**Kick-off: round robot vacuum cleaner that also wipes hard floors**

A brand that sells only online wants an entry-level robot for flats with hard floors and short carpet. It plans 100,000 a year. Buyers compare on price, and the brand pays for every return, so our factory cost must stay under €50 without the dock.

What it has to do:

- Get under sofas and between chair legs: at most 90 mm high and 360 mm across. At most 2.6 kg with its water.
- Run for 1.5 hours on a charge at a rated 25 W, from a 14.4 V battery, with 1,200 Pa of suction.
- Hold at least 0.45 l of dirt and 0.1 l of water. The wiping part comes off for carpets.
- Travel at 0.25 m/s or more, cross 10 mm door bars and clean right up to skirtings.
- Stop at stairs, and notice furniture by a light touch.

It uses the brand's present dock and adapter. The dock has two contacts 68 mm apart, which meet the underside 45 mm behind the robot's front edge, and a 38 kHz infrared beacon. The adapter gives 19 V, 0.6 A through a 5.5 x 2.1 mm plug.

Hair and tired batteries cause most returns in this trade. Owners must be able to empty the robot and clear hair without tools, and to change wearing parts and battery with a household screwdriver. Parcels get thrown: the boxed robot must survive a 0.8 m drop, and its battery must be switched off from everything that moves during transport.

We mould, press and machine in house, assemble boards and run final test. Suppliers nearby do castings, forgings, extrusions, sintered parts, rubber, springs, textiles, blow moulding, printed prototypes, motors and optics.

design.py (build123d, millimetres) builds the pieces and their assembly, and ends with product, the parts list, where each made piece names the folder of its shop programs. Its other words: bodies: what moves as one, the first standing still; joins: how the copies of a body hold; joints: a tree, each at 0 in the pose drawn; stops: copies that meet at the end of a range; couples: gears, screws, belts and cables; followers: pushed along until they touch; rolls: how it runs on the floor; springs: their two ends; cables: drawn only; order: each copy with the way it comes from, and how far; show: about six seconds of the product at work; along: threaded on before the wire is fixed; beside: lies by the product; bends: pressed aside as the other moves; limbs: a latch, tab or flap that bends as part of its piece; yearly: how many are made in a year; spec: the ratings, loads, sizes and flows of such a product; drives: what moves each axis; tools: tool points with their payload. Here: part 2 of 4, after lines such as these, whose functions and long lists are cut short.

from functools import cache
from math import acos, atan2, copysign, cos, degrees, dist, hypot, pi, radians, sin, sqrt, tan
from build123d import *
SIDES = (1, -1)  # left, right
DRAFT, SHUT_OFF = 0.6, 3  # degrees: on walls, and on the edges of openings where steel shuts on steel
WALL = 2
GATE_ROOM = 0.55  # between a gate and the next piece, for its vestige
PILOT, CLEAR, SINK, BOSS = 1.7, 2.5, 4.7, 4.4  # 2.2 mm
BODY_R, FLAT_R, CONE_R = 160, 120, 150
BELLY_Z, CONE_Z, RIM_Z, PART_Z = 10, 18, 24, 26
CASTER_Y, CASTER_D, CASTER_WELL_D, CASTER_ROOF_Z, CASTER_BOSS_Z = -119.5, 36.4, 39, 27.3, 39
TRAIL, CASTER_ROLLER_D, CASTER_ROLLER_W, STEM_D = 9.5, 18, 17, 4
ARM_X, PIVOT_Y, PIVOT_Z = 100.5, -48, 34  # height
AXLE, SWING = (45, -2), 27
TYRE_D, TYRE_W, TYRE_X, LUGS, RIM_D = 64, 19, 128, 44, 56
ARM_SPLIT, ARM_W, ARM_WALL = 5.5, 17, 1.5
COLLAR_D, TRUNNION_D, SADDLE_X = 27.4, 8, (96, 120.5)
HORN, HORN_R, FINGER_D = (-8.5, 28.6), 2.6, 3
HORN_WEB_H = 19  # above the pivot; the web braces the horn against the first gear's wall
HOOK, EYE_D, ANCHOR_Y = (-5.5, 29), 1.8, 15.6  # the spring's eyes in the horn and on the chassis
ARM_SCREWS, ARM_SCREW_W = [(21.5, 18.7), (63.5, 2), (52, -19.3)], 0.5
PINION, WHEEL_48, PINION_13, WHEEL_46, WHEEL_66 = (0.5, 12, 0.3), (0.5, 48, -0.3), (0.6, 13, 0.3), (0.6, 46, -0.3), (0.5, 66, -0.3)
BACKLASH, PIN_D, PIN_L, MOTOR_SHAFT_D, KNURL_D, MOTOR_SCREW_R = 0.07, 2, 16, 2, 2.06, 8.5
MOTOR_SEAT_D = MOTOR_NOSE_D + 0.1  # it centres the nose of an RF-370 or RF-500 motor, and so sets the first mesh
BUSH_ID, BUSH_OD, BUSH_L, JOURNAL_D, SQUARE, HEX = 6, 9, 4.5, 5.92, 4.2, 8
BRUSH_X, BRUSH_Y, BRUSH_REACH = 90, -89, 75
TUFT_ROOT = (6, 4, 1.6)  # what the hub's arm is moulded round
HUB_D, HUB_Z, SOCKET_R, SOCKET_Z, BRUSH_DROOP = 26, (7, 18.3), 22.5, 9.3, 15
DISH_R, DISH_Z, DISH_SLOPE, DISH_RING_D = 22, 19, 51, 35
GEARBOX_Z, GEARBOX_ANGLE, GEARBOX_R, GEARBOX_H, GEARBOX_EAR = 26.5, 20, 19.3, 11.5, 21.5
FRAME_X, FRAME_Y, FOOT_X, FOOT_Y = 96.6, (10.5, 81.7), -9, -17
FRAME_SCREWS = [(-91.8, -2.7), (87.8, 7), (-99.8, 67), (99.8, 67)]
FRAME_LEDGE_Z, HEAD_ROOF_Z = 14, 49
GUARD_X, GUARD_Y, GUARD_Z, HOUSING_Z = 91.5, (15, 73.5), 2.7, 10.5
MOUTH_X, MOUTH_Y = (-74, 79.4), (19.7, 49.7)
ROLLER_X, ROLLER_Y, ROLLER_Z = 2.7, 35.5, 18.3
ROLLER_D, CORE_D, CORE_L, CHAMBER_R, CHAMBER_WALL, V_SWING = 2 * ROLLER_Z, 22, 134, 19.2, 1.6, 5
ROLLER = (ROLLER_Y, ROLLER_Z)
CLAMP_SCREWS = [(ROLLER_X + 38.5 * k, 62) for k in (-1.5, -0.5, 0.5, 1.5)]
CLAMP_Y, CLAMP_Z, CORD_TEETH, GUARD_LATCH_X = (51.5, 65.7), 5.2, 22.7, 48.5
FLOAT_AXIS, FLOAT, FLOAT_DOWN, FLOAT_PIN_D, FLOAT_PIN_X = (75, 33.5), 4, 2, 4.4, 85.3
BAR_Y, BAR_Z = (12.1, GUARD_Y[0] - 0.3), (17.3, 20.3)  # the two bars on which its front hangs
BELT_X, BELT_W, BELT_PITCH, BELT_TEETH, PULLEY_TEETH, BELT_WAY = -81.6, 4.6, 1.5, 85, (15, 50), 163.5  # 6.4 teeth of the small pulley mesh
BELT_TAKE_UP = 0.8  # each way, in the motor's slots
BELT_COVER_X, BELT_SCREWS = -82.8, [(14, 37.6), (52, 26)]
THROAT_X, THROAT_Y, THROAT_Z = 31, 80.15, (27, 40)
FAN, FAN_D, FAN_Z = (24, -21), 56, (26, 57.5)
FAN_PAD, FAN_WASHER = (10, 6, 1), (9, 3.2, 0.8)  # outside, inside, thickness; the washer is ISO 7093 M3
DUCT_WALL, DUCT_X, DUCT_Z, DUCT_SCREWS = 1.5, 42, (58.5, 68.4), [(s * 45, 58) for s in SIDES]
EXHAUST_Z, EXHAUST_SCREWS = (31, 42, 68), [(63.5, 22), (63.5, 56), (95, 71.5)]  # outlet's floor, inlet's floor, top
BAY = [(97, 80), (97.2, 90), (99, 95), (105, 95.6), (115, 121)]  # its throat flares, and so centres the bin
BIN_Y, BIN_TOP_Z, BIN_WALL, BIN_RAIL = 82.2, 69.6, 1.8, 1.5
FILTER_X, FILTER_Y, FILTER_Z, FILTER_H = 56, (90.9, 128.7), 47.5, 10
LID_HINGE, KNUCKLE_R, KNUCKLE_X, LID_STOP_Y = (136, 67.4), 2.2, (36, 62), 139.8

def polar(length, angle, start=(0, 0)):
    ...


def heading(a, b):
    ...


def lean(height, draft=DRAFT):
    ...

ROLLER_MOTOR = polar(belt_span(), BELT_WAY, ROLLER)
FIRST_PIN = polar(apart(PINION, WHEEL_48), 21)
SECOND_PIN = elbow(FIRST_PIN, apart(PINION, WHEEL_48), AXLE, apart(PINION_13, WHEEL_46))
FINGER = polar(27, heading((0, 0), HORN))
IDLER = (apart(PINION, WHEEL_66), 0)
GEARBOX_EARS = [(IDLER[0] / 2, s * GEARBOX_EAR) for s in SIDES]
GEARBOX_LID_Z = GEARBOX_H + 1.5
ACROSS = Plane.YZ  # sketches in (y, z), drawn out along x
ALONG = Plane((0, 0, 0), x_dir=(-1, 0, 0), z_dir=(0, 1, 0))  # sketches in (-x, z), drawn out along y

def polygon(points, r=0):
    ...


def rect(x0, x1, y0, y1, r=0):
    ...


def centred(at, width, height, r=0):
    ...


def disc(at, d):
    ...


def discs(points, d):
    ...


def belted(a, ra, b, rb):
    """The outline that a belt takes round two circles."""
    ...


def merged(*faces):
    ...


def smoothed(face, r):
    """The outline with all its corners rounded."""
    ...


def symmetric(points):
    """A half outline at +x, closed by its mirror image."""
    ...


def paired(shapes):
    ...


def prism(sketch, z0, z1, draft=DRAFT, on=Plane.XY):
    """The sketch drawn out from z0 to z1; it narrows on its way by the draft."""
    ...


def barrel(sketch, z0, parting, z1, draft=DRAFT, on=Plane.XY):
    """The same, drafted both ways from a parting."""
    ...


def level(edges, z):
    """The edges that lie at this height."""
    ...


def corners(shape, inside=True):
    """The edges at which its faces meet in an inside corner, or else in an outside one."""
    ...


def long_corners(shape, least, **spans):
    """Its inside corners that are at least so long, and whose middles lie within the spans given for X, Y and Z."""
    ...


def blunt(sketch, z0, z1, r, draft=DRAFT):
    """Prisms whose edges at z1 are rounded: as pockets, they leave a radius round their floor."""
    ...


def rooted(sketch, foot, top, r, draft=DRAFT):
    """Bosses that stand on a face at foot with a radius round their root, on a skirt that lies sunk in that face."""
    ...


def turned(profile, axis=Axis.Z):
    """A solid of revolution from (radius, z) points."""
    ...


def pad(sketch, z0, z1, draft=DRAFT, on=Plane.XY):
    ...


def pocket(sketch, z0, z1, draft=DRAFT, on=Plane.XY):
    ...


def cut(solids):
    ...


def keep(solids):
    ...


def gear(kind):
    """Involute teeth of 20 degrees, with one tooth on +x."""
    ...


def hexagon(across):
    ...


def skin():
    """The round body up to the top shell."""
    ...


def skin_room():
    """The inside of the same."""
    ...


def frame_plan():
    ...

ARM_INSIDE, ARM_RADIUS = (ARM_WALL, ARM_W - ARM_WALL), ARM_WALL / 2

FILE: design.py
ARM_MOTOR_SCREWS = [polar(MOTOR_SCREW_R, heading((0, 0), FIRST_PIN) + s * 90) for s in SIDES]
PINION_W, PINION_L = 1.9, 4
PIN_W, PIN_SEAT, IDLER_PIN_Z = 0.4, PIN_D - 0.02, -3.1  # the pins lie in blind holes
FIRST_W, SECOND_W, OUTPUT_W = (2.1, 5.2, 10.2), (6.1, 9.4, 15.2), (9.9, 15.2)
THRUST_D, GATED_HUB_D = 4, 7  # a gear runs on a boss of its lid, and its gate lies on the hub outside that boss
OUTER_BUSH_W, WHEEL_SEAT_W, AXLE_END_W = ARM_W - ARM_WALL, 20.3, 28
FENDER_R, FENDER_ARC = 34, (-14, 42)
WHEEL_W = TYRE_X - ARM_X


def arm_plan(by=0):
    """The room round the gears, or with by the outside of its wall."""
    rooms = [((0, 0), 12.3), (FIRST_PIN, 13), (SECOND_PIN, 13), (AXLE, 14.8)]
    return merged(*(disc(at, 2 * (r + by)) for at, r in rooms), disc((AXLE[0] + 6, AXLE[1]), 2 * (13.5 + by)))


def arm_outline():
    return smoothed(merged(arm_plan(ARM_WALL), *discs(ARM_SCREWS, 5.6)), ARM_RADIUS)


def arm_room():
    return smoothed((arm_plan() - discs(ARM_SCREWS, 5.3)).face(), ARM_RADIUS + 0.25)


def sector(r0, r1, arc, at):
    ends = [[polar(r, a, at) for a in (arc[0], sum(arc) / 2, arc[1])] for r in (r0, r1)]
    return Face(Wire([*(Edge.make_three_point_arc(*e) for e in ends), Edge.make_line(ends[0][0], ends[1][0]), Edge.make_line(ends[0][2], ends[1][2])]))


def bush_seat(at, mouth, floor):
    """It grips over 2.8 mm above the floor, and is led in by a cone."""
    r, grip = BUSH_OD / 2 - 0.04, floor + copysign(2.8, mouth - floor)
    cut(Pos(*at) * turned([(0, floor), (r, floor), (r, grip), (r + 0.3, mouth), (0, mouth)]))


def fender_land():
    """The block of the mould that rises under the mudguard."""
    return prism(sector(14, FENDER_R + 2, (FENDER_ARC[0] - 1, FENDER_ARC[1] + 1), AXLE), ARM_INSIDE[1], ARM_SPLIT, -2 * SHUT_OFF)[0]


@cache
def arm_case():
    floor, tip = ARM_INSIDE[1], WHEEL_W + TYRE_W / 2
    with BuildPart() as case:
        pad(arm_outline(), ARM_SPLIT, ARM_W, 1)
        # The horn with its web, the spring's eye and the switch's finger, the mudguard, and the outer trunnion with its shoulder
        web = rect(HOOK[0], FIRST_PIN[0], 0, HORN_WEB_H)
        pad(merged(*(belted((u, 0), HORN_R, HORN, HORN_R) for u in (0, HORN[0] + 2)), belted(HORN, HORN_R - 0.1, HOOK, 2), web), ARM_SPLIT, ARM_SPLIT + 3, 0)
        pad(disc(FINGER, FINGER_D), ARM_SPLIT, 0.5)
        tyre_room = blunt(disc(AXLE, 2 * (FENDER_R + lean(tip - ARM_W))), tip, ARM_W, ARM_RADIUS)
        add(prism(sector(15, FENDER_R + 1.6, FENDER_ARC, AXLE), floor, tip)[0] - tyre_room)
        pad(disc((0, 0), TRUNNION_D), ARM_W, SADDLE_X[1] + 2 - ARM_X)
        add(rooted(disc((0, 0), TRUNNION_D + 3), ARM_W, SADDLE_X[1] - 1.3 - ARM_X, ARM_RADIUS, 1))
        add(rooted(disc(AXLE, BUSH_OD + 3.4), ARM_W, OUTER_BUSH_W + BUSH_L, ARM_RADIUS, 1))
        cut(blunt(arm_room(), ARM_SPLIT, floor, ARM_RADIUS, 0.8))
        add(rooted(disc(FIRST_PIN, 4.3), floor, FIRST_W[2] + 0.3, ARM_RADIUS))
        pocket(disc((0, 0), TRUNNION_D - 3.4), floor, SADDLE_X[1] + 0.5 - ARM_X)
        # The axle gear runs on the end of the bush, and its gate clears the floor in this recess
        pocket(disc(AXLE, BUSH_OD + 4.4), floor, floor + 0.35, 45)
        bush_seat(AXLE, OUTER_BUSH_W + BUSH_L, floor + 0.35)
        pad(discs([FIRST_PIN, SECOND_PIN], 4.4), ARM_W, PIN_W + PIN_L + 1.05, 0)
        pocket(disc(FIRST_PIN, PIN_SEAT), ARM_SPLIT, PIN_W + PIN_L + 0.05, 0)
        pocket(disc(SECOND_PIN, PIN_D + 0.1), ARM_SPLIT, PIN_W + PIN_L + 0.05, 0)
        pocket(disc(HOOK, EYE_D), ARM_SPLIT, ARM_W, 0)
        pocket(discs(ARM_SCREWS, PILOT + 0.1), ARM_SPLIT, floor, 0.7)
    return case.part


@cache
def arm_lid():
    floor, collar = ARM_INSIDE[0], SADDLE_X[0] - 1.5 - ARM_X
    with BuildPart() as lid:
        pad(arm_outline(), ARM_SPLIT, 0, 1)
        # The collar round the motor is the inner trunnion; two lugs on it take the thrust
        pad([centred((0, s * 14.1), 4, 2.6) for s in SIDES], ARM_SPLIT, SADDLE_X[0] + 1.3 - ARM_X, 1)
        add(prism(disc((0, 0), COLLAR_D - 0.2), 0, collar, 0.8)[0] - blunt(disc((0, 0), 24.6 + 2 * lean(-collar, 0.8)), collar, 0, 0.6, 0.8))
        cut(blunt(arm_room(), ARM_SPLIT, floor, ARM_RADIUS, 0.8))
        add(rooted(disc(SECOND_PIN, 4.2), floor, SECOND_W[0] - 0.6, ARM_RADIUS) + rooted(disc(AXLE, BUSH_OD + 3.3), floor, ARM_SPLIT, ARM_RADIUS))
        pad(disc(FIRST_PIN, THRUST_D), FIRST_W[0] - 0.3, floor, -30)
        bush_seat(AXLE, ARM_SPLIT, ARM_SPLIT - BUSH_L)
        pad(discs([FIRST_PIN, SECOND_PIN], 4.4), 0, PIN_W - 1, 0)
        pocket(disc(SECOND_PIN, PIN_SEAT), PIN_W, ARM_W, 0)
        pocket(disc(FIRST_PIN, PIN_D + 0.1), PIN_W, ARM_W, 0)
        pocket([disc((0, 0), MOTOR_SEAT_D), *discs(ARM_MOTOR_SCREWS, 3.3)], 0, floor, 0)
        pocket(discs(ARM_SCREWS, CLEAR), ARM_SPLIT, 0, -1)
        pocket(discs(ARM_SCREWS, 6.2), ARM_SCREW_W, 0, 0)
    return lid.part


def make_left_arm_case():
    with BuildPart() as case:
        add(arm_case())
    return case.part


def make_right_arm_case():
    with BuildPart() as case:
        add(arm_case())
        mirror(about=Plane.XY, mode=Mode.REPLACE)
    return case.part


def make_left_arm_lid():
    with BuildPart() as lid:
        add(arm_lid())
    return lid.part


def make_right_arm_lid():
    with BuildPart() as lid:
        add(arm_lid())
        mirror(about=Plane.XY, mode=Mode.REPLACE)
    return lid.part


PINION_BORE = MOTOR_SHAFT_D  # the shaft's knurl cuts into it


def make_pinion():
    with BuildPart() as pinion:
        extrude(gear(PINION), amount=PINION_L, dir=(0, 0, 1))
        Hole(PINION_BORE / 2)
    return pinion.part


def dish_gear(wheel, z0, z1, hub_d):
    """Cores a wheel out between its hub and its rim."""
    pocket(disc((0, 0), wheel[0] * wheel[1] - 5) - disc((0, 0), hub_d), z0, z1, 0)


def make_first_gear():
    w0, w1, w2 = FIRST_W
    with BuildPart() as wheel:
        pad(gear(WHEEL_48), w0, w1, 0)
        pad(gear(PINION), w1, w2, 0)
        dish_gear(WHEEL_48, w0, w1 - 1.9, GATED_HUB_D)
        Hole(PIN_D / 2 + 0.06)
    return wheel.part


def make_second_gear():
    w0, w1, w2 = SECOND_W
    with BuildPart() as wheel:
        pad(gear(WHEEL_48), w0, w1, 0)
        pad(gear(PINION_13), w1, w2, 0)
        dish_gear(WHEEL_48, w0, w0 + 1.5, 6)
        Hole(PIN_D / 2 + 0.06)
    return wheel.part


def make_axle_gear():
    w0, w1 = OUTPUT_W
    with BuildPart() as wheel:
        pad(gear(WHEEL_46), w0, w1, 0)
        dish_gear(WHEEL_46, w0, w1 - 2.3, 13)
        pocket(hexagon(HEX + 0.04), w0, w1 - 1.2, 0)
        Hole(BUSH_ID / 2 + 0.05)
    return wheel.part


AXLE_W, AXLE_THREAD = (1.3, OUTPUT_W[0], OUTPUT_W[1] - 1.2, WHEEL_SEAT_W, AXLE_END_W), 6
AXLE_COLLAR_D, AXLE_COLLAR_W = 7.4, ARM_SPLIT + 0.3  # keeps the inner bush in its seat


def make_axle():
    w0, w1, w2, w3, w4 = AXLE_W
    with BuildPart() as axle:
        with BuildSketch(Plane.XZ):
            r = JOURNAL_D / 2
            Polygon((0, w0), (r - 0.4, w0), (r, w0 + 0.4), (r, w3), (0, w3), align=None)
        revolve(axis=Axis.Z)
        pad(disc((0, 0), AXLE_COLLAR_D), AXLE_COLLAR_W, w1, 0)
        pad(hexagon(HEX), w1, w2, 0)
        pad(centred((0, 0), SQUARE, SQUARE) & disc((0, 0), JOURNAL_D), w3, w4, 0)
        with Locations((0, 0, w4)):
            Hole(1.25, AXLE_THREAD)  # M2.5
            Hole(1.025, AXLE_THREAD + 1.5)
    return axle.part


def sintered_bush(bore, across, length):
    """Each chamfer ends in a flat, so that the punch has no feather edge."""
    inside, outside = bore / 2, across / 2
    end = [(inside, 0.25), (inside + 0.15, 0.25), (inside + 0.4, 0), (outside - 0.4, 0), (outside - 0.15, 0.25), (outside, 0.25)]
    with BuildPart() as bush:
        with BuildSketch(Plane.XZ):
            Polygon(*end, *((r, length - z) for r, z in end[::-1]), align=None)
        revolve(axis=Axis.Z)
    return bush.part


def make_bush():
    return sintered_bush(BUSH_ID, BUSH_OD, BUSH_L)


def rim_profile():
    """The face on which the tyre lies: a ridge in the middle keeps it on."""
    r, half = RIM_D / 2, TYRE_W / 2
    return [(r - 0.2, -half), (r, -1.5), (r + 1, -1), (r + 1, 1), (r, 1.5), (r - 0.2, half)]


WHEEL_SCREW_Z = AXLE_END_W - WHEEL_W + 1.7


def make_wheel():
    """Its middle plane is z = 0, and +z is outboard."""
    r, half, seat, rib_z = RIM_D / 2 - 2, TYRE_W / 2, WHEEL_SEAT_W - WHEEL_W, 5.5
    with BuildPart() as wheel:
        with BuildSketch(Plane.XZ) as section:
            Polygon((0, seat), (4.6, seat), (4.7, 0), (r, 0), (r + 0.15, -half), *rim_profile(), (r + 0.15, half), (r + 0.07, rib_z), (5.1, rib_z),
                    (5.1, 6), (3.6, 6), (3.5, WHEEL_SCREW_Z), (0, WHEEL_SCREW_Z), align=None)
            fillet(section.vertices().filter_by(lambda v: abs(v.Y) < 0.1), 1)
        revolve(axis=Axis.Z)
        # Six pockets with rounded corners leave the spokes standing on the web
        between = sector(5.2, r, (0, 60), (0, 0)) - [rect(0, RIM_D, -0.6, 0.6).rotate(Axis.Z, angle) for angle in (0, 60)]
        with PolarLocations(0, 6):
            cut(blunt(smoothed(between.face(), 1.2), rib_z, WHEEL_SCREW_Z, 0.8))
        pocket(centred((0, 0), SQUARE + 0.2, SQUARE + 0.2), seat, AXLE_END_W - WHEEL_W + 0.2)
        Hole(1.4)
    return wheel.part


def make_tyre():
    r, half, tread = TYRE_D / 2, TYRE_W / 2, 1.4
    with BuildPart() as tyre:
        with BuildSketch(Plane.XZ):
            Polygon(*rim_profile()[::-1], (r - tread - 0.1, -half), (r - tread, 0), (r - tread - 0.1, half), align=None)
        revolve(axis=Axis.Z)
        # Two rows of blocks, half a pitch apart, with a groove between them
        for side in SIDES:
            flank = polygon([(r - tread - 1, 0), (r - 0.8, 0), (r, side * 0.9), (r, side * half), (r - tread - 1, side * half)])
            block = prism(rect(r - tread - 0.6, r - 0.05, -1.7, 1.7), 0, side * half)[0] & prism(flank, -2, 2, 0, Plane.XZ)[0]
            with PolarLocations(0, LUGS, start_angle=side * 90 / LUGS):
                add(block)
    return tyre.part


SPRING_Y = (PIVOT_Y + HOOK[0] + EYE_D / 2, ANCHOR_Y - EYE_D / 2)  # where its hooks bear
# Wound without initial tension. It keeps the tyre loaded when the mop pad carries the tail, and yields to the body's weight
WHEEL_SPRING = {"wire": 0.6, "outer": 6.6, "active_coils": 28, "free_length": 29, "fitted_length": round(SPRING_Y[1] - SPRING_Y[0], 2), "ends": "hooks"}


def coil(spring):
    with BuildPart() as tube:
        with BuildSketch():
            Circle(spring["outer"] / 2)
            Circle(spring["outer"] / 2 - spring["wire"], mode=Mode.SUBTRACT)
        extrude(amount=spring["fitted_length"])
    return tube.part


def make_wheel_spring():
    return coil(WHEEL_SPRING)


# ---------------------------------------------------------------- side brushes

GEARBOX_MOTOR_SCREWS = [(0, s * MOTOR_SCREW_R) for s in SIDES]
SPIGOT_Z = DISH_Z + 0.5 - GEARBOX_Z
BRUSH_GEAR_Z, IDLER_Z = (1.8, 5.6), (1.8, 6.5, 9.3)
BRUSH_SQUARE_Z = (11 - GEARBOX_Z, HUB_Z[1] - GEARBOX_Z)
BRUSH_LIP_Z, BRUSH_NECK_D, BRUSH_HEAD_D = 10, 2.9, 3.6  # the hub's lip snaps over a head below the square


def gearbox_plan(by=0):
    return merged(*discs([(0, 0), IDLER], 2 * (GEARBOX_R + by)))


def gearbox_flange():
    return merged(gearbox_plan(), belted(GEARBOX_EARS[0], 3.2, GEARBOX_EARS[1], 3.2))


def make_brush_case():
    with BuildPart() as case:
        pad(gearbox_plan(), GEARBOX_H, 0, 0.8)
        pad(gearbox_flange(), GEARBOX_H, GEARBOX_H - 1.6, 0.8)
        pad(disc((0, 0), 12.3), 0, SPIGOT_Z)
        pad(disc(IDLER, 5), 0, IDLER_PIN_Z - 1, 1)
        pocket(gearbox_plan(-1.6), GEARBOX_H, 1.5)
        fillet(level(corners(case.part), 0) + level(corners(case.part), 1.5), 0.8)
        bush_seat((0, 0), 1.5, SPIGOT_Z + 2)
        pocket(disc((0, 0), 7.6), SPIGOT_Z, 0, 0)
        pocket(disc(IDLER, PIN_SEAT), IDLER_PIN_Z, 2, 0)
        pocket(discs(GEARBOX_EARS, CLEAR), 0, GEARBOX_H, 0)
    return case.part


def make_brush_lid():
    with BuildPart() as lid:
        pad(gearbox_flange(), GEARBOX_H, GEARBOX_LID_Z, 0)
        pad(gearbox_plan(-1.75) - gearbox_plan(-2.85), GEARBOX_H - 1.2, GEARBOX_H, 0)
        pad(disc(IDLER, 4.4), GEARBOX_LID_Z, GEARBOX_LID_Z + 1, 0)
        pad(disc(IDLER, THRUST_D), IDLER_Z[2] + 0.3, GEARBOX_H, -DRAFT)
        pocket(disc(IDLER, PIN_D + 0.1), IDLER_Z[2], GEARBOX_LID_Z, 0)
        pocket([disc((0, 0), MOTOR_SEAT_D), *discs(GEARBOX_MOTOR_SCREWS, 2.8), *discs(GEARBOX_EARS, CLEAR)], GEARBOX_H, GEARBOX_LID_Z, 0)
    return lid.part


def make_brush_idler():
    z0, z1, z2 = IDLER_Z
    with BuildPart() as wheel:
        pad(gear(PINION), z0, z1, 0)
        pad(gear(WHEEL_66), z1, z2, 0)
        dish_gear(WHEEL_66, z1 + 1.6, z2, GATED_HUB_D)
        Hole(PIN_D / 2 + 0.06)
    return wheel.part


def make_brush_gear():
    z0, z1 = BRUSH_GEAR_Z
    with BuildPart() as wheel:
        pad(gear(WHEEL_66), z0, z1, 0)
        dish_gear(WHEEL_66, z0 + 1.8, z1, 6.4)
        pad(disc((0, 0), JOURNAL_D + 0.05), z0, BRUSH_SQUARE_Z[1], 0.7)
        pad(centred((0, 0), SQUARE - 0.1, SQUARE - 0.1, 0.5), BRUSH_SQUARE_Z[1], BRUSH_SQUARE_Z[0])
        pocket(disc((0, 0), 2.6), z1, BRUSH_SQUARE_Z[1] + 1.5)
        # The head slopes at 30 degrees both ways, so that the hub goes on and comes off by hand
        neck, head, lip = BRUSH_NECK_D / 2, BRUSH_HEAD_D / 2, BRUSH_LIP_Z - GEARBOX_Z
        add(turned([(0, lip + 2), (neck, lip + 2), (neck, lip + 0.12), (head, lip - 0.5), (head, lip - 0.8), (1, lip - 2.2), (0, lip - 2.2)]))
    return wheel.part


TUFT_PLACES = [Rot(0, 0, 120 * k) * Pos(SOCKET_R, 0, SOCKET_Z) * Rot(0, BRUSH_DROOP, 0) for k in range(3)]


def make_tuft():
    """A flat bundle of nylon bristles along +x, bent up by the floor, which frays at its tip."""
    root, wide, thick = TUFT_ROOT
    tip = (BRUSH_REACH - SOCKET_R, thick / 2 - SOCKET_Z)
    length, bend = polar(hypot(*tip), heading((0, 0), tip) + BRUSH_DROOP)  # left free, the tip would lie 5.5 under the floor
    with BuildPart() as tuft:
        with BuildSketch(Plane.XZ):
            with BuildLine():
                for z in (-thick / 2, thick / 2):
                    Line((-root, z), (2, z))
                    TangentArc((2, z), (length, z + bend), tangent=(1, 0))
                Line((-root, -thick / 2), (-root, thick / 2))
                Line((length, bend - thick / 2), (length, bend + thick / 2))
            make_face()
        extrude(amount=wide, both=True)
        keep(prism(polygon([(-root, -wide / 2), (8, -wide / 2), (length, -3.9), (length, 3.9), (8, wide / 2), (-root, wide / 2)]), -thick, bend + thick, 0))
        pocket([polygon([(length - deep, 0.85 * y), (length + 1, y - 0.2), (length + 1, y + 0.2)]) for y, deep in ((-2.4, 6), (-0.8, 13), (0.8, 5), (2.4, 10))], -thick, bend + thick, 0)
    return tuft.part


def make_brush_hub():
    r, (z0, z1) = HUB_D / 2, HUB_Z
    with BuildPart() as hub:
        with BuildSketch(Plane.XZ):
            with BuildLine():
                ThreePointArc((5.2, z0), (10.3, z0 + 2.2), (r, z0 + 7))
                Polyline((r, z0 + 7), (r - 0.1, z1 - 1), (r - 2, z1 - 1), (r - 2.6, z0 + 6), (8, z0 + 3.8), (4.7, z0 + 3.8), (4.5, z1), (0, z1), (0, BRUSH_LIP_Z),
                         (4, BRUSH_LIP_Z), (4.3, z0), (5.2, z0))
            make_face()
        revolve(axis=Axis.Z)
        arm = polygon([(-12.3, -3.7), (0, -3.1), (0, 3.1), (-12.3, 3.7)])
        add([place * barrel(arm, -1.9, 0, 1.9, BRUSH_DROOP + 2)[0] for place in TUFT_PLACES])
        cut([place * prism(rect(-TUFT_ROOT[0], 2, -TUFT_ROOT[1] / 2, TUFT_ROOT[1] / 2), -TUFT_ROOT[2] / 2, TUFT_ROOT[2] / 2, 0)[0] for place in TUFT_PLACES])
        pocket(centred((0, 0), SQUARE, SQUARE), z1, GEARBOX_Z + BRUSH_SQUARE_Z[0])
        Hole(BRUSH_NECK_D / 2 + 0.1)
    return hub.part


def washer(outside, inside, thickness):
    with BuildPart() as ring:
        with BuildSketch():
            Circle(outside / 2)
            Circle(inside / 2, mode=Mode.SUBTRACT)
        extrude(amount=thickness)
    return ring.part


FELT, FAN_GASKET = (13, 6, 1.4), (36, 28, 1.5)  # outside, inside, thickness


def make_felt_washer():
    return washer(*FELT)


# ---------------------------------------------------------------- caster

CASTER_Z = CASTER_ROLLER_D / 2
CASTER_PIN_D, CASTER_PIN_L, FORK_ROOF_Z, STEM_TOP_Z = 2.5, 24, 19.4, 42
STEM_GROOVE = (3.2, CASTER_BOSS_Z + 0.2, CASTER_BOSS_Z + 0.85)  # for DIN 6799 3.2


def fork_plan(by=0):
    return rect(-CASTER_ROLLER_W / 2 - 0.5 - by, CASTER_ROLLER_W / 2 + 0.5 + by, TRAIL - CASTER_Z - 4.2 - by, 24, 2.5 + by)


def dome(wall=0):
    """Its crown lies toward the roller, so that its front slopes at 30 to 40 degrees right up to the underside, and rides up a sill."""
    z = 1.2 * wall
    flank = Edge.make_three_point_arc((7, 4 + z), (15.6, 9.4 + z), (23.4, 15.8 + z))
    profile = Face(Wire([flank, *Wire.make_polygon([(23.4, 15.8 + z), (23.4, 30), (0, 30), (0, 4 + z), (7, 4 + z)], close=False).edges()]))
    return Pos(0, 5) * Solid.revolve(Plane.XZ * profile, 360, Axis.Z)


def fork_notches():
    """They core out the shoulders over the pin, and open through the flank."""
    return prism([centred((s * 14.5, TRAIL), 5.8, 2.6, 0.7) for s in SIDES], FORK_ROOF_Z + 1.8, 13.6, SHUT_OFF)


def make_caster_fork():
    top = CASTER_ROOF_Z - 0.1
    with BuildPart() as fork:
        add(dome() & prism(disc((0, 0), CASTER_D), FORK_ROOF_Z + 1.8, 0)[0])
        room = dome(1.8) & prism(disc((0, 0), CASTER_D - 3.6), top, 0)[0]
        room = (room - prism(merged(fork_plan(1.8), rect(-20, 20, TRAIL - 3, 20)), 0, 30)).solid()
        edges = corners(room, inside=False)
        cut(room.fillet(0.9, edges - level(edges, top)))
        add(rooted(disc((0, 0), 8), FORK_ROOF_Z + 1.8, top, 0.9))
        cut(blunt(fork_plan(), 0, FORK_ROOF_Z, 0.5))  # the stem's head leaves room for no larger radius
        cut(fork_notches())
        # The mouth flares round the pin
        pocket(paired([polygon([(8, TRAIL - 10), (12.6, TRAIL - 3), (12.6, TRAIL + 5), (8, TRAIL + 5)])]), 0, CASTER_Z - 1.7, 0)
        # The pin snaps up into its seat
        mouth = polygon([(TRAIL + u, z) for u, z in symmetric([(1.6, 0), (1.1, CASTER_Z - 1.2), (1.1, CASTER_Z)])])
        slot = merged(disc((TRAIL, CASTER_Z), CASTER_PIN_D + 0.02), mouth)
        pocket(slot, -CASTER_PIN_L / 2 - 0.2, CASTER_PIN_L / 2 + 0.2, 0, ACROSS)
        pocket(disc((0, 0), STEM_D - 0.08), FORK_ROOF_Z, top, 0)
    return fork.part


def make_caster_roller():
    r, half = CASTER_ROLLER_D / 2, CASTER_ROLLER_W / 2
    with BuildPart() as roller:
        with BuildSketch(Plane.XZ):
            with BuildLine():
                ThreePointArc((r - 2.3, -half), (r, 0), (r - 2.3, half))
                Polyline((r - 2.3, half), (r - 3.7, half), (r - 3.85, 1), (3.15, 1), (3, half), (1.46, half), (1.34, 0), (1.46, -half), (3, -half), (3.15, -1), (r - 3.85, -1),
                         (r - 3.7, -half), (r - 2.3, -half))
            make_face()
        revolve(axis=Axis.Z)
    return roller.part


def stem_profile(grooved=True):
    r, (d, z0, z1), head = STEM_D / 2, STEM_GROOVE, FORK_ROOF_Z - 1.2
    groove = [(r, z0), (d / 2, z0), (d / 2, z1), (r, z1)] * grooved
    return [(0, head), (2.7, head), (3, head + 0.3), (3, FORK_ROOF_Z), (r, FORK_ROOF_Z), *groove, (r, STEM_TOP_Z - 0.4), (r - 0.4, STEM_TOP_Z), (0, STEM_TOP_Z)]


def make_caster_stem():
    with BuildPart() as stem:
        with BuildSketch(Plane.XZ):
            Polygon(*stem_profile(), align=None)
        revolve(axis=Axis.Z)
    return stem.part


# ---------------------------------------------------------------- roller head

END_X = (MOUTH_X[0] - 2, MOUTH_X[1] + 2.4)  # outer faces of the housing's end walls
CATCH_Z, BUSH_WALL = HOUSING_Z + 2, 3.9
HOUSING_GATE = (END_X[0] + 4.4, ROLLER_Y)  # a pip over the thickest wall takes the sprue
CAP_W = 11  # the bearing cap's square
ROLLER_MOTOR_SCREWS = [polar(8, heading(ROLLER_MOTOR, ROLLER) + s * 90, ROLLER_MOTOR) for s in SIDES]
PULLEY_R = [teeth * BELT_PITCH / 2 / pi - 0.22 for teeth in PULLEY_TEETH]
LATCH_ARM_Y, LATCH_ARM_W, LATCH_TAB_W, LATCH_TOP_Z = 70.8, 16, 26, 25  # the back of each latch's free leg
PULLEY_BUSH = (10, 13, 3)  # bore, outside and length
# As (y, z): the upper edge of the stirrups that the latches catch in, and the lower edge of the arms that run to the trunnions
STIRRUP_TOP = [(GUARD_Y[1] - 0.2, CATCH_Z), (LATCH_ARM_Y + 0.15, CATCH_Z), (ROLLER_Y + CHAMBER_R + 1.8, ROLLER_Z)]
ARM_UNDERSIDE = [(FLOAT_AXIS[0] - 14, ROLLER_Z), (FLOAT_AXIS[0] + 3.5, FLOAT_AXIS[1] - 3.5)]


def make_head_frame():
    x, corner = GUARD_X + 0.5, (BAR_Y[0], BAR_Z[0])
    rest = polar(dist(FLOAT_AXIS, corner), heading(FLOAT_AXIS, corner) + FLOAT_DOWN, FLOAT_AXIS)[1]
    with BuildPart() as frame:
        add(skin() & prism(merged(frame_plan(), *discs(FRAME_SCREWS[1:], 7.2)), BELLY_Z - 1, FRAME_LEDGE_Z, 0)[0])
        cut(skin_room())
        pad(discs(FRAME_SCREWS, 7.2), BELLY_Z + 1.5, FRAME_LEDGE_Z, 0)
        # Rests on which the sinking head's bars land, and posts that close the bearings of its trunnions
        pad(paired([rect(x + 0.3, FRAME_X - 1.2, FRAME_Y[0] + 0.3, BAR_Y[1] + 2)]), BELLY_Z + 1, rest)
        pad(paired([rect(FLOAT_PIN_X - 2.5, FLOAT_PIN_X + 1, GUARD_Y[1] + 1.2, FLOAT_AXIS[0] + 4.6)]), BELLY_Z + 1, FLOAT_AXIS[1] - FLOAT_PIN_D / 2 - 0.15)
        pocket(merged(rect(-x, x, GUARD_Y[0] - 2, GUARD_Y[1] + 1.1), rect(-80.5, 80.5, 70, 77.5)), BELLY_Z - 1, 25, 0)
        pocket(discs(FRAME_SCREWS, SINK), BELLY_Z - 1, BELLY_Z + WALL, 0)
        pocket(discs(FRAME_SCREWS, CLEAR), BELLY_Z, FRAME_LEDGE_Z, 0)
    return frame.part


def arch(r, foot):
    """The chamber across the roller: round above its axis, with legs that lean by foot."""
    y, z = ROLLER
    feet = [(y + s * (r + foot), HOUSING_Z) for s in SIDES]
    return Face(Wire([Edge.make_three_point_arc((y + r, z), (y, z + r), (y - r, z)), *Wire.make_polygon([(y - r, z), feet[1], feet[0], (y + r, z)], close=False).edges()]))


def throat(end=THROAT_Y + 1):
    """The air way from the chamber to the bin; it widens toward the bin."""
    return prism(rect(-THROAT_X, THROAT_X, *THROAT_Z, 2), end, ROLLER_Y + 3, DRAFT, ALONG)[0]


def plate_holes():
    """Slots in which the motor and its screws slide to tension the belt, and the pulley bush's seat with its shoulder."""
    x0, (bore, across, length) = END_X[0], PULLEY_BUSH
    slot = lambda at, d: belted(polar(BELT_TAKE_UP, BELT_WAY, at), d / 2, polar(-BELT_TAKE_UP, BELT_WAY, at), d / 2)
    return [*prism([slot(ROLLER_MOTOR, 10.1), *(slot(at, 2.8) for at in ROLLER_MOTOR_SCREWS)], x0 - 1, MOUTH_X[0] + 1, 0, ACROSS),
            *prism(disc(ROLLER, across - 0.08), x0 - 1, x0 + length, 0, ACROSS), *prism(disc(ROLLER, bore + 1), x0, x0 + BUSH_WALL + 1, 0, ACROSS)]


def housing_bounds():
    """The left end wall has draft both ways from the roller's axis."""
    return barrel(rect(END_X[0] - 2, END_X[1], 0, 90), 5, ROLLER_Z, 45)[0]

def make_roller_housing():
    (x0, x1), outside, rear = END_X, CHAMBER_R + CHAMBER_WALL, ROLLER_Y + CHAMBER_R + 0.8
    y, z = FLOAT_AXIS
    with BuildPart() as housing:
        pad(arch(outside, -0.1), x0, x1, 0, ACROSS)
        # The end walls run back as arms to the trunnions
        arm = polygon([ROLLER, *ARM_UNDERSIDE, (y + 3.5, z + 3.5), (ROLLER_Y, z + 3.5)])
        walls = prism([rect(x0 - 2, x0 + 2.6, 0, 90), rect(x1 - 2.8, x1 + 2, 0, 90)], ROLLER_Z, 45)
        add([wall & prism(arm, x0, x1, 0, ACROSS)[0] for wall in walls])
        keep(housing_bounds())
        pad(disc(FLOAT_AXIS, FLOAT_PIN_D), -FLOAT_PIN_X, x0 + 1, 0, ACROSS)
        pad(disc(FLOAT_AXIS, FLOAT_PIN_D), x1 - 1, FLOAT_PIN_X, 0, ACROSS)
        # The plate that carries the motor, with the bosses of the belt cover
        pad(belted(ROLLER_MOTOR, 14, (ROLLER_Y - 8, 28), 12.5), x0, MOUTH_X[0], 0, ACROSS)
        pad(discs(BELT_SCREWS, BOSS), BELT_COVER_X, x0, -DRAFT, ACROSS)
        pad(disc(HOUSING_GATE, 3.4), ROLLER_Z + CHAMBER_R + 0.5, ROLLER_MOTOR[1] + 14.1, 2)
        under, over = THROAT_Z[0] - CHAMBER_WALL, THROAT_Z[1] + CHAMBER_WALL
        flank = polygon([(ROLLER_Y, under - 0.6), (THROAT_Y + 1, under), (THROAT_Y + 1, over), (ROLLER_Y, over)])
        add(prism(rect(-THROAT_X - 2, THROAT_X + 2, ROLLER_Y + 1, THROAT_Y), under - 1, over)[0] & prism(flank, -40, 40, 0, ACROSS)[0])
        # A stirrup for each of the guard's latches, and the left bar
        (back, _), (front, _), _ = STIRRUP_TOP
        cheek = prism(polygon([(rear, 14), (front, HOUSING_Z), (back, HOUSING_Z), *STIRRUP_TOP, (rear, ROLLER_Z)]), 0, 80, 0, ACROSS)[0]
        add(paired([cheek & prism(centred((GUARD_LATCH_X + s * (LATCH_ARM_W / 2 + 1.7), 65), 1.9, 30), ROLLER_Z, HOUSING_Z)[0] for s in SIDES]))
        pad(paired([centred((GUARD_LATCH_X, (front + back) / 2), LATCH_ARM_W + 3.4, back - front)]), HOUSING_Z, CATCH_Z, 0)
        bar = [(x1 - 2.4, BAR_Y[0]), (FRAME_X - 1, BAR_Y[0]), (FRAME_X - 1, BAR_Y[1]), (x1 + 2.5, BAR_Y[1]), (x1 - 0.5, BAR_Y[1] + 3.5), (x1 - 2.4, BAR_Y[1] + 3.5)]
        pad(polygon(bar), *BAR_Z, 0)
        cut(prism(arch(CHAMBER_R, 0.1), *MOUTH_X, 0, ACROSS)[0] & prism(rect(x0 + BUSH_WALL, MOUTH_X[1], 0, 70), HOUSING_Z - 0.1, 45)[0])
        cut([throat(), *plate_holes()])
        pocket(discs(BELT_SCREWS, PILOT), BELT_COVER_X, x0, 0, ACROSS)
        pocket(rect(MOUTH_X[1] - 2, x1 + 1, ROLLER_Y - CAP_W / 2 - 0.25, ROLLER_Y + CAP_W / 2 + 0.25), HOUSING_Z - 0.1, ROLLER_Z + CAP_W / 2 + 0.05)
        # Radii where end walls, arms, plate and throat meet the chamber
        fillet(long_corners(housing.part, 20, Z=(under - 1, ROLLER_Z + outside - 0.1)), CHAMBER_WALL / 2)
    return housing.part


def belt_cover_plan(by=0):
    return merged(belted(ROLLER_MOTOR, 4.6 + by, ROLLER, 12.8 + by), disc(ROLLER_MOTOR, 2 * (11 + by)))


def make_belt_cover():
    """Drawn across the robot: its z is the robot's x."""
    x, back = BELT_COVER_X, BELT_COVER_X - 1.5
    with BuildPart() as cover:
        pad(merged(belt_cover_plan(1.15), *discs(BELT_SCREWS, BOSS + 2.4), belted(BELT_SCREWS[0], 2.6, (14, 28), 2.6), belted(BELT_SCREWS[1], 2.6, ROLLER, 2.6)), back, x, 0)
        pad(belt_cover_plan(1.15) - belt_cover_plan(-0.05), x, END_X[0] - 0.1, 0.8)
        # Collars centre it on the two bosses
        pad([disc(at, BOSS + 2.4) - disc(at, BOSS + 0.15) for at in BELT_SCREWS], x, x + 1.5, 0)
        pad(disc(ROLLER, BUSH_OD + 3.2), back, x - BUSH_L - 1.1, 1)
        pad(rect(*BAR_Y, *BAR_Z), back, 1 - FRAME_X)  # the right bar
        bush_seat(ROLLER, x, x - BUSH_L)
        pocket(discs(BELT_SCREWS, CLEAR), back, x, 0)
    return cover.part


def toothed(radius, teeth):
    """A pulley for a belt of 1.5 mm pitch."""
    return disc((0, 0), 2 * radius) - discs([polar(radius - 0.15, 360 * k / teeth) for k in range(teeth)], 0.9)


PEG, COLLAR_RING_D, LIP_L = 5.6, 27, 2.2
CORE_X = (ROLLER_X - CORE_L / 2, ROLLER_X + CORE_L / 2)
COLLAR_W = 4
SOCKET_X = CORE_X[0] - COLLAR_W - 0.4  # the face of the pulley's socket


def make_roller_pulley():
    """Its z is the robot's x."""
    x0, x1 = BELT_COVER_X + 0.4, END_X[0] - 0.4
    with BuildPart() as pulley:
        pad(toothed(PULLEY_R[1], PULLEY_TEETH[1]), x0, x1, 0)
        pocket(disc((0, 0), 18.5) - disc((0, 0), 8.6), x0, x1 - 2)
        pad(disc((0, 0), PULLEY_BUSH[0] - 0.16), x1, SOCKET_X)
        pad(disc((0, 0), JOURNAL_D), x0, BELT_COVER_X - BUSH_L + 0.3, 0)
        pocket(centred((0, 0), PEG + 0.35, PEG + 0.35, 0.6), SOCKET_X, x1 - 1)
        pocket(disc((0, 0), 2.8), BELT_COVER_X - BUSH_L, x1 - 3)
    return pulley.part


def make_pulley_bush():
    return sintered_bush(*PULLEY_BUSH)


TUFTS_A_SIDE, TUFT_PITCH, V_MIDDLE, V_END = 19, 3.2, 14, CORE_L / 2
CORE_BORE, GROOVE_D, GROOVE_W, BLADE_T = 16.7, 18.8, 3, 1.4
BLADE_TABS, TAB_L = [s * x for x in (8, 32, 52) for s in SIDES], 7


def v_offset(x):
    """How far a row stands behind the core's crest."""
    return V_SWING * (2 * max(abs(x) - V_MIDDLE, 0) / (V_END - V_MIDDLE) - 1)


def v_strip(width, inside, outside, x0=-V_END, x1=V_END):
    """A V that stands along +z between two diameters of the core, whose axis is x."""
    line = [(x, v_offset(x)) for x in (x0, *(k for k in (-V_MIDDLE, V_MIDDLE) if x0 < k < x1), x1)]
    plan = polygon([(x, y - width / 2) for x, y in line] + [(x, y + width / 2) for x, y in line[::-1]])
    return prism(plan, 2, ROLLER_D, 0)[0] & prism(disc((0, 0), outside) - disc((0, 0), inside), -CORE_L, CORE_L, 0, ACROSS)[0]


def core_bore():
    """It narrows from both ends to the middle."""
    return [prism(disc((0, 0), CORE_BORE), s * V_END, 0, 0.7, ACROSS)[0] for s in SIDES]


def make_roller_core():
    """Four grooves take the feet of bristle rows and blades, and the blades' tabs pass through windows."""
    groove = v_strip(GROOVE_W, GROOVE_D, ROLLER_D)
    windows = [v_strip(BLADE_T + 0.2, 12, CORE_D, x - TAB_L / 2 - 0.1, x + TAB_L / 2 + 0.1) for x in BLADE_TABS]
    with BuildPart() as core:
        pad(disc((0, 0), CORE_D), -V_END, V_END, 0, ACROSS)
        cut(core_bore())
        cut([Rot(a, 0, 0) * groove for a in (0, 90, 180, 270)])
        cut([Rot(a, 0, 0) * window for a in (90, 270) for window in windows])
        pad(disc((0, 0), 4), CORE_D / 2 - 1, CORE_D / 2 + 0.1, 0)  # a pip takes the sprue
    return core.part


def roller_plug(rim):
    """A collar that keeps hair off the bearings, on a spigot that goes into the core; z = 0 is the core's end. Its lip lies over the ends of rows and blades."""
    r, spigot, lip = COLLAR_RING_D / 2, CORE_BORE / 2 - 0.03, CORE_D / 2 + 0.1
    add(turned([(0, 0), (spigot - 1.7, 0), (spigot - 1.6, -5), (spigot - 0.07, -5), (spigot, 0), (lip, 0), (lip + 0.3, -LIP_L), (r - 0.1, -LIP_L), (r, 0), (r - 0.08, rim), (r - 1.5, rim),
                (r - 1.6, 1.8), (4.6, 1.8), (4.5, COLLAR_W), (0, COLLAR_W)]))


def make_drive_plug():
    peg, end = centred((0, 0), PEG, PEG, 0.6), COLLAR_W + 2.8
    with BuildPart() as plug:
        roller_plug(COLLAR_W + 2.4)
        # The square peg bears on its flats; its play lets the roller tilt 8 degrees out of the socket for cleaning
        pad(peg, COLLAR_W, end, 0)
        pad(peg, end, end + 1, 20)
        pocket(disc((0, 0), 5), 0, COLLAR_W - 1.6)
        pocket(disc((0, 0), 2.2), 0, COLLAR_W + 2.2)
    return plug.part


def make_idle_plug():
    with BuildPart() as plug:
        roller_plug(COLLAR_W)
        pad(disc((0, 0), JOURNAL_D), COLLAR_W, COLLAR_W + 8.5)
        pocket(disc((0, 0), 5), 0, COLLAR_W - 1.6)
        pocket(disc((0, 0), 2.8), 0, COLLAR_W + 7)
    return plug.part


CAP_X = CORE_X[1] + COLLAR_W + 0.3


def make_bearing_cap():
    """z = 0 is the face toward the roller."""
    flange = MOUTH_X[1] - 0.4 - CAP_X
    with BuildPart() as cap:
        pad(disc((0, 0), 25), 0, 1.6, 0)
        pad(disc((0, 0), 25) - disc((0, 0), 22), 1.6, flange)
        pad(centred((0, 0), CAP_W, CAP_W, 2.5), 1.6, 10.5)
        pocket(disc((0, 0), BUSH_ID + 0.2), 0, 9)
    return cap.part


def make_bristle_row():
    r = CORE_D / 2 - 0.6
    with BuildPart() as row:
        add(v_strip(GROOVE_W - 0.06, GROOVE_D, CORE_D, 0.2 - V_END, V_END - 0.2))
        roots = [(x, v_offset(x)) for k in range(-TUFTS_A_SIDE, TUFTS_A_SIDE + 1) if abs(abs(x := k * TUFT_PITCH) - CORD_TEETH) > 2.9]
        add([Solid.make_cone(0.9, 1.35, ROLLER_D / 2 - r - 0.06, Plane((x, y, z := sqrt(r * r - y * y)), z_dir=(0, y, z))) for x, y in roots])
    return row.part


def make_roller_blade():
    """Its foot fills a groove of the core, and six barbed tabs hold behind the core's wall."""
    end, bore = V_END - LIP_L - 0.3, core_bore()
    with BuildPart() as blade:
        add(v_strip(GROOVE_W, GROOVE_D, CORE_D, 0.2 - V_END, V_END - 0.2))
        add(v_strip(BLADE_T, GROOVE_D + 1, ROLLER_D - 0.04, -end, end))
        pocket([centred((s * CORD_TEETH, 0), 4.6, 20) for s in SIDES], 13, ROLLER_D, 0)
        for x in BLADE_TABS:
            z = sqrt((CORE_BORE / 2 - 0.5) ** 2 - v_offset(x) ** 2) - 1.2
            head = polygon([(x + u, v) for u, v in symmetric([(TAB_L / 2 - 0.4, z - 1.6), (TAB_L / 2 + 0.8, z), (TAB_L / 2 + 0.8, CORE_D)])])
            tab = v_strip(BLADE_T, 2, GROOVE_D + 1, x - TAB_L, x + TAB_L) & prism(head, -10, 10, 0, Plane.XZ)[0]
            add([tab & bore[x < 0], tab & prism(centred((x, 0), TAB_L, 20), 0, CORE_D, 0)[0]])
    return blade.part


GUARD_TOP_Z, SCRAPER_T, SCRAPER_GAP, CLAMP_COLLAR_D = HOUSING_Z - 0.1, 1.2, 1, 6.6
CLAMP_SCREW_Z, GUARD_WALL, GUARD_HOOK_W, LATCH_WINDOW_Y = CLAMP_Z - 0.6, 1.45, 5.8, GUARD_Y[1] - 1.3


def barb(y, z, way):
    """The head of an arm whose face is at y, over an edge at z: it leads in at 30 degrees, and holds on a square ledge."""
    return [(y, z + 2), (y + way * 0.85, z + 0.5), (y + way * 0.85, z + 0.05), (y, z + 0.05)]


def standing(side_view, x0, x1, foot):
    """An arm that narrows from its foot up, as much as the steel that shuts off beside it must lean."""
    return prism(side_view, x0, x1, 0, ACROSS)[0] & prism(rect(x0, x1, 0, 80), foot, 30, SHUT_OFF)[0]


def guard_side(by=0):
    """The guard as seen from the side, or with by its inside."""
    y0, y1 = GUARD_Y
    return merged(polygon([(y0 + by, GUARD_TOP_Z + by), (y0 + by + 0.05, 6.5 + by), (ROLLER_Y - 12, 6.5 + by), (ROLLER_Y - 6, 4.1 + by), (ROLLER_Y, 4.1 + by),
                           (ROLLER_Y, GUARD_Z + by), (CLAMP_Y[1] + 0.6 - by / 3, GUARD_Z + by), (y1 - by - 0.05, 8 + by / 2), (y1 - by, GUARD_TOP_Z + by)]),
                  disc(ROLLER, 2 * (ROLLER_Z - GUARD_Z - by)) & rect(0, 80, 0, GUARD_TOP_Z + by))


def latch_windows():
    half = LATCH_TAB_W / 2 + 1
    return paired(prism(rect(GUARD_LATCH_X - half, GUARD_LATCH_X + half, CLAMP_Y[1] + GUARD_WALL - 0.05, LATCH_WINDOW_Y), GUARD_Z, GUARD_TOP_Z, SHUT_OFF))


def make_guard():
    (y0, y1), (x0, x1), t = GUARD_Y, MOUTH_X, GUARD_WALL
    seat = CLAMP_Z + SCRAPER_GAP
    with BuildPart() as guard:
        add(prism(guard_side(), -GUARD_X, GUARD_X, 0, ACROSS)[0] & prism(rect(-GUARD_X, GUARD_X, 0, 80), GUARD_TOP_Z, 0)[0])
        room = prism(guard_side(t), -GUARD_X, GUARD_X, 0, ACROSS)[0] & prism(rect(t - GUARD_X, GUARD_X - t, 0, 80), GUARD_TOP_Z + t, 0)[0]
        # Cheeks and back of the mouth, the seat of the scraper, its bosses and the bearing cap's post
        cheeks = prism([rect(x0 - 1.9, x0 + 1, y0, 56.2), rect(x1 - 1, x1 + 1.9, y0, 56.2)], 0, GUARD_TOP_Z + 2)
        back = prism(rect(x0, x1, ROLLER_Y + CHAMBER_R + 0.1, 56.2), 0, GUARD_TOP_Z + 2, 0)
        cut(room - cheeks - back - prism(rect(x0 - 1.5, x1 + 1.5, 40, CLAMP_Y[1] + t), 0, seat + t))
        fillet([edge for x in (-GUARD_X, x0 - 0.5, x1 + 0.5, GUARD_X) for edge in long_corners(guard.part, 1, X=(x - 1.6, x + 1.6), Y=(y0 + t + 1, 56), Z=(0, 8.1))], t / 2)
        pad(discs(CLAMP_SCREWS, BOSS), seat + 1, 11.6)
        pad(rect(x1 + 0.3, x1 + 1.7, ROLLER_Y - 4, ROLLER_Y + 4), GUARD_TOP_Z - 1, ROLLER_Z - CAP_W / 2 - 0.05, 0)
        pocket(rect(x0, x1, MOUTH_Y[0], CLAMP_Y[0] + 0.5), GUARD_TOP_Z + 1, 0)
        pocket(rect(x0 + 0.2, x1 - 0.2, MOUTH_Y[1], CLAMP_Y[1] + 0.2), 0, seat)
        pocket(discs(CLAMP_SCREWS, PILOT + 0.06), seat, 12, 0.7)
        # Two chamfered lugs enter the housing first, bear inside its back, and keep the front hooks engaged
        lugs, y, top = [rect(x, x + 6, ROLLER_Y + CHAMBER_R - 1.8, ROLLER_Y + CHAMBER_R) for x in (x0 + 2.4, x1 - 8.4)], ROLLER_Y + CHAMBER_R, GUARD_TOP_Z + 5
        pad([lug.translate((0, 0.7)) for lug in lugs], seat + 1, GUARD_TOP_Z)
        pad(lugs, seat + 1, top)
        pocket(polygon([(y, top - 1.8), (y, top), (y - 1.1, top)]), x0, x1, 0, ACROSS)
        # Two latches, each a loop whose free leg hangs in a window; a finger pushes its tab forward, and so draws its barb
        y, front, top = LATCH_ARM_Y, CLAMP_Y[1] + t, LATCH_TOP_Z
        cut(latch_windows())
        loop = polygon([(front - 1.4, seat + 1), (front - 0.3, seat + 1), (front - 0.3, GUARD_Z + 1.8), (front + 0.1, GUARD_Z + 1.8), (front + 0.3, top - 1.9), (front + 0.8, top - 1.3), (y - 2, top - 1.3), (y - 1.52, top - 1.9), (y - 1.3, GUARD_Z + 0.6),
                        (y - 0.1, GUARD_Z + 0.6), *barb(y, CATCH_Z, 1)[::-1], (y - 0.2, top - 1.3), (y - 1.4, top), (front + 0.2, top), (front - 1.1, top - 1.3)])
        add(paired([standing(loop, GUARD_LATCH_X - LATCH_ARM_W / 2, GUARD_LATCH_X + LATCH_ARM_W / 2, GUARD_Z)]))
        pad(paired([centred((GUARD_LATCH_X, y - 0.7), LATCH_TAB_W, 1.2)]), GUARD_Z + 0.6, GUARD_Z + 3.5, 0)
        # Two hooks reach over the bars in front
        arm = polygon([(y0, GUARD_TOP_Z), (y0 + t, GUARD_TOP_Z), (y0 + 1.1, BAR_Z[1] + 2), *barb(y0 - 0.2, BAR_Z[1], -1)])
        add(paired([standing(arm, GUARD_X - GUARD_HOOK_W, GUARD_X, GUARD_TOP_Z)]))
    return guard.part


def scraper_section():
    """From the lip's tip round to its crest, as (y, z)."""
    y0, y1, z = CLAMP_Y[0], CLAMP_Y[1] - 0.2, CLAMP_Z
    return [(y0 - 1.8, 0.02), (y0 - 0.9, 0.02), (y0 - 0.1, z), (y1, z), (y1, z + SCRAPER_T), (y0 - 1, z + SCRAPER_T)]


def make_scraper():
    y0, y1, z = CLAMP_Y[0], CLAMP_Y[1] - 0.2, CLAMP_Z
    with BuildPart() as scraper:
        with BuildSketch(ACROSS.offset(ROLLER_X)):
            Polygon(*scraper_section(), align=None)
        extrude(amount=(MOUTH_X[1] - MOUTH_X[0]) / 2 - 0.6, both=True)
        pocket([belted(at, CLAMP_COLLAR_D / 2 + 0.2, (at[0], y1 + 1), CLAMP_COLLAR_D / 2 + 0.2) for at in CLAMP_SCREWS], z, z + SCRAPER_T, 0)
        pocket([centred((ROLLER_X + s * CORD_TEETH, y0 - 1), 3.6, 3) for s in SIDES], 0, GUARD_Z + 1.5, 0)
    return scraper.part


def make_clamp_strip():
    (x0, x1), (y0, y1) = MOUTH_X, CLAMP_Y
    with BuildPart() as strip:
        pad(rect(x0 + 0.5, x1 - 0.5, y0, y1 + 0.2 - GATE_ROOM), GUARD_Z, CLAMP_Z, 0)
        # Two teeth keep cords out of the mouth
        pad([rect(ROLLER_X + s * CORD_TEETH - 1.4, ROLLER_X + s * CORD_TEETH + 1.4, 43.5, y0 + 1, 0.8) for s in SIDES], GUARD_Z, GUARD_Z + 1.3, 0)
        # The screws pull these collars against the guard, and so set the scraper's squeeze
        pad(discs(CLAMP_SCREWS, CLAMP_COLLAR_D), CLAMP_Z, CLAMP_Z + SCRAPER_GAP, 0)
        pocket(discs(CLAMP_SCREWS, SINK), GUARD_Z, CLAMP_SCREW_Z, 0)
        pocket(discs(CLAMP_SCREWS, CLEAR), GUARD_Z, CLAMP_Z + SCRAPER_GAP, 0)
    return strip.part


def frame_gasket(width, height, thickness):
    """Its web is as wide as the foam is thick."""
    web = thickness
    with BuildPart() as gasket:
        with BuildSketch():
            RectangleRounded(width + 2 * web, height + 2 * web, 1 + web)
            RectangleRounded(width, height, 1, mode=Mode.SUBTRACT)
        extrude(amount=thickness)
    return gasket.part


THROAT_GASKET = (2 * THROAT_X - 2, THROAT_Z[1] - THROAT_Z[0] - 2, 3)  # opening and thickness
OUTLET_GASKET, OUTLET_GASKET_Z = (2 * DUCT_X - 6, 6.2, 3), 63.8


def make_throat_gasket():
    return frame_gasket(*THROAT_GASKET)


def make_outlet_gasket():
    return frame_gasket(*OUTLET_GASKET)


# ---------------------------------------------------------------- ducts

DUCT_END_Y = 80.5
SPOUT_X, SPOUT_Y, SPOUT_Z = 58, (-14, 6), (43.7, FAN_Z[1])


def suction_outline(by=0, past=0):
    x, r = DUCT_X + by, 18.5 + by
    points = [(x, DUCT_END_Y + past), (-x, DUCT_END_Y + past), (-x, 48 - by * 0.36)]
    tangent = lambda to, side: polar(r, heading(FAN, to) + side * degrees(acos(r / dist(FAN, to))), FAN)
    right, left = tangent(points[0], -1), tangent(points[-1], 1)
    sides = Wire.make_polygon([right, *points, left], close=False)
    return Face(Wire([Edge.make_three_point_arc(left, polar(r, 290, FAN), right), *sides.edges()]))


def duct_ears(screws):
    return [belted(at, 3.2, (at[0] - 3 * (1 if at[0] > 0 else -1), at[1]), 3.2) for at in screws]


def suction_way():
    """Its walls lean, since the core that forms them shuts off in the duct's mouth."""
    return blunt(smoothed(suction_outline(-DUCT_WALL, 3), DUCT_WALL), DUCT_Z[1], DUCT_Z[0] + DUCT_WALL, DUCT_WALL / 2, SHUT_OFF)[0]


def make_suction_duct():
    z0, z1 = DUCT_Z
    with BuildPart() as duct:
        pad(suction_outline(), z1, z0)
        pad(duct_ears(DUCT_SCREWS), z1 - DUCT_WALL, z1, 0)
        cut(suction_way())
        pocket(disc(FAN, FAN_GASKET[1]), z0, z1, 0)
        pocket(discs(DUCT_SCREWS, CLEAR), z1 - DUCT_WALL, z1, 0)
    return duct.part


def make_suction_lid():
    z = DUCT_Z[1]
    with BuildPart() as lid:
        pad(merged(suction_outline(), *duct_ears(DUCT_SCREWS)), z, z + DUCT_WALL, 0)
        pad(suction_outline(-DUCT_WALL - 0.15, -2) - suction_outline(-DUCT_WALL - 1.25, 0), z - 1, z, 0)
        pocket(discs(DUCT_SCREWS, CLEAR), z, z + DUCT_WALL, 0)
    return lid.part


EXHAUST_Y, EXHAUST_R, MUFFLER_X = (41, 68), BODY_R - 2.5, 128


def exhaust_plan(by=0, past=0):
    """From the blower's spout round the left wheel's hood to the slots in the wall."""
    y0, y1 = SPOUT_Y[0] - DUCT_WALL - 0.2 - by, SPOUT_Y[1] + DUCT_WALL + 0.2 + by
    c, (y2, y3) = 0.41 * by, (EXHAUST_Y[0] - by, EXHAUST_Y[1] + by)
    way = polygon([(SPOUT_X - 3 - past, y0), (84 + c, y0), (95 + by, -4 - c), (95 + by, y2), (170, y2), (170, y3), (80 - c, y3), (68 - by, 56 + c), (68 - by, y1), (SPOUT_X - 3 - past, y1)])
    return (way & disc((0, 0), 2 * (EXHAUST_R + past))).faces()[0]


def exhaust_ears():
    return [belted(at, 3.2, polar(1.2 if way else 3, way, at), 3.2) for at, way in zip(EXHAUST_SCREWS, (0, 0, -90))]


def make_exhaust_duct():
    (low, sump, top), floor, r = EXHAUST_Z, HEAD_ROOF_Z + WALL + 0.1, DUCT_WALL / 2
    # The floor climbs over the head's roof, and drops again before the slots
    steps = [blunt(rect(0, FRAME_X + 3, y, 100), low - 1, z, r)[0] for y, z in ((-30, sump), (SPOUT_Y[1] + 1.9, floor))]
    way = exhaust_plan(-DUCT_WALL, 2)
    reaches = [(way, floor), (way & rect(0, 100, -30, SPOUT_Y[1] + 0.2), sump), (way & rect(FRAME_X + 2.6 + DUCT_WALL, 170, 0, 100), low)]
    with BuildPart() as duct:
        pad(exhaust_plan(), top, low)
        cut(steps)
        pad(exhaust_ears(), top - DUCT_WALL, top, 0)
        for plan, z in reaches:
            cut(blunt(smoothed(plan.face(), 2 * r), top, z + DUCT_WALL, r))
        pocket(discs(EXHAUST_SCREWS, CLEAR), top - DUCT_WALL, top, 0)
    return duct.part


def make_exhaust_lid():
    z = EXHAUST_Z[2]
    with BuildPart() as lid:
        pad(merged(exhaust_plan(), *exhaust_ears()), z, z + DUCT_WALL, 0)
        pad(rect(SPOUT_X - 2.6, SPOUT_X - 1, SPOUT_Y[0] + 0.1, SPOUT_Y[1] - 0.1), z, SPOUT_Z[1] + 0.1)
        pad(rect(MUFFLER_X - 1.7, MUFFLER_X - 0.3, EXHAUST_Y[0] + 1.8, EXHAUST_Y[1] - 1.8), z - 1.5, z, 0)
        pocket(discs(EXHAUST_SCREWS, CLEAR), z, z + DUCT_WALL, 0)
    return lid.part


MUFFLER = (EXHAUST_Y[1] - EXHAUST_Y[0] - 2 * DUCT_WALL, EXHAUST_Z[2] - EXHAUST_Z[0] - DUCT_WALL, 10)


def make_muffler():
    with BuildPart() as foam:
        with BuildSketch():
            RectangleRounded(*MUFFLER[:2], 1)
        extrude(amount=MUFFLER[2])
    return foam.part


def make_fan_pad():
    return washer(*FAN_PAD)


def make_fan_gasket():
    return washer(*FAN_GASKET)



BIN_SCREW_Z, BIN_BOSS_Z = 52, 53.8
INLET_X, INLET_Z, OUTLET_X, OUTLET_Z = 30, 39.5, 39.2, 60.5
BIN_ROOF_Z, SEAL_Z, LID_Z = 65, 66.5, BIN_TOP_Z - WALL
LID_STOP_X, HINGE_BORE_X, HINGE_KNURL_D = (45, 53, 61), KNUCKLE_X[1] - PIN_L / 2, 2.14
HATCHWAY, SEAL_W = [(94, 85.1), (94, 115), (58, 130.8)], 2.3  # the opening under the lid, flush with front and sides, and its rim
LID_OPEN = 2 * degrees(atan2(LID_STOP_Y - LID_HINGE[0], BIN_TOP_Z - LID_HINGE[1]))
LID_CATCH_X, LID_CATCH_W, LID_CATCH_Y, LID_CATCH_Z, LID_CATCH_BEND = 72, 16, (81.05, 82.35), (58.5, 61), 7
BASKET_WALL, SPOUT_WALL, BASKET_CLIP_X, BASKET_CLIP_Y, BASKET_CLIP_Z = 1.3, 1.6, FILTER_X + 2.2, (105, 115), 55.5
LATCH_X, LATCH_FRONT_Y, LATCH_TONGUE = 15, 140.3, (16.6, 143.6, 146)  # the tongues' reach, front and back


def bin_plan(side=0, front=0):
    """The bin's sides and front, moved out by so much; the round back cuts it."""
    edge = [(x + side, y - side * (k in (2, 3))) for k, (x, y) in enumerate(BAY)]
    return polygon(symmetric([(edge[0][0], BIN_Y - front), *edge[1:], (edge[-1][0], 175)]))
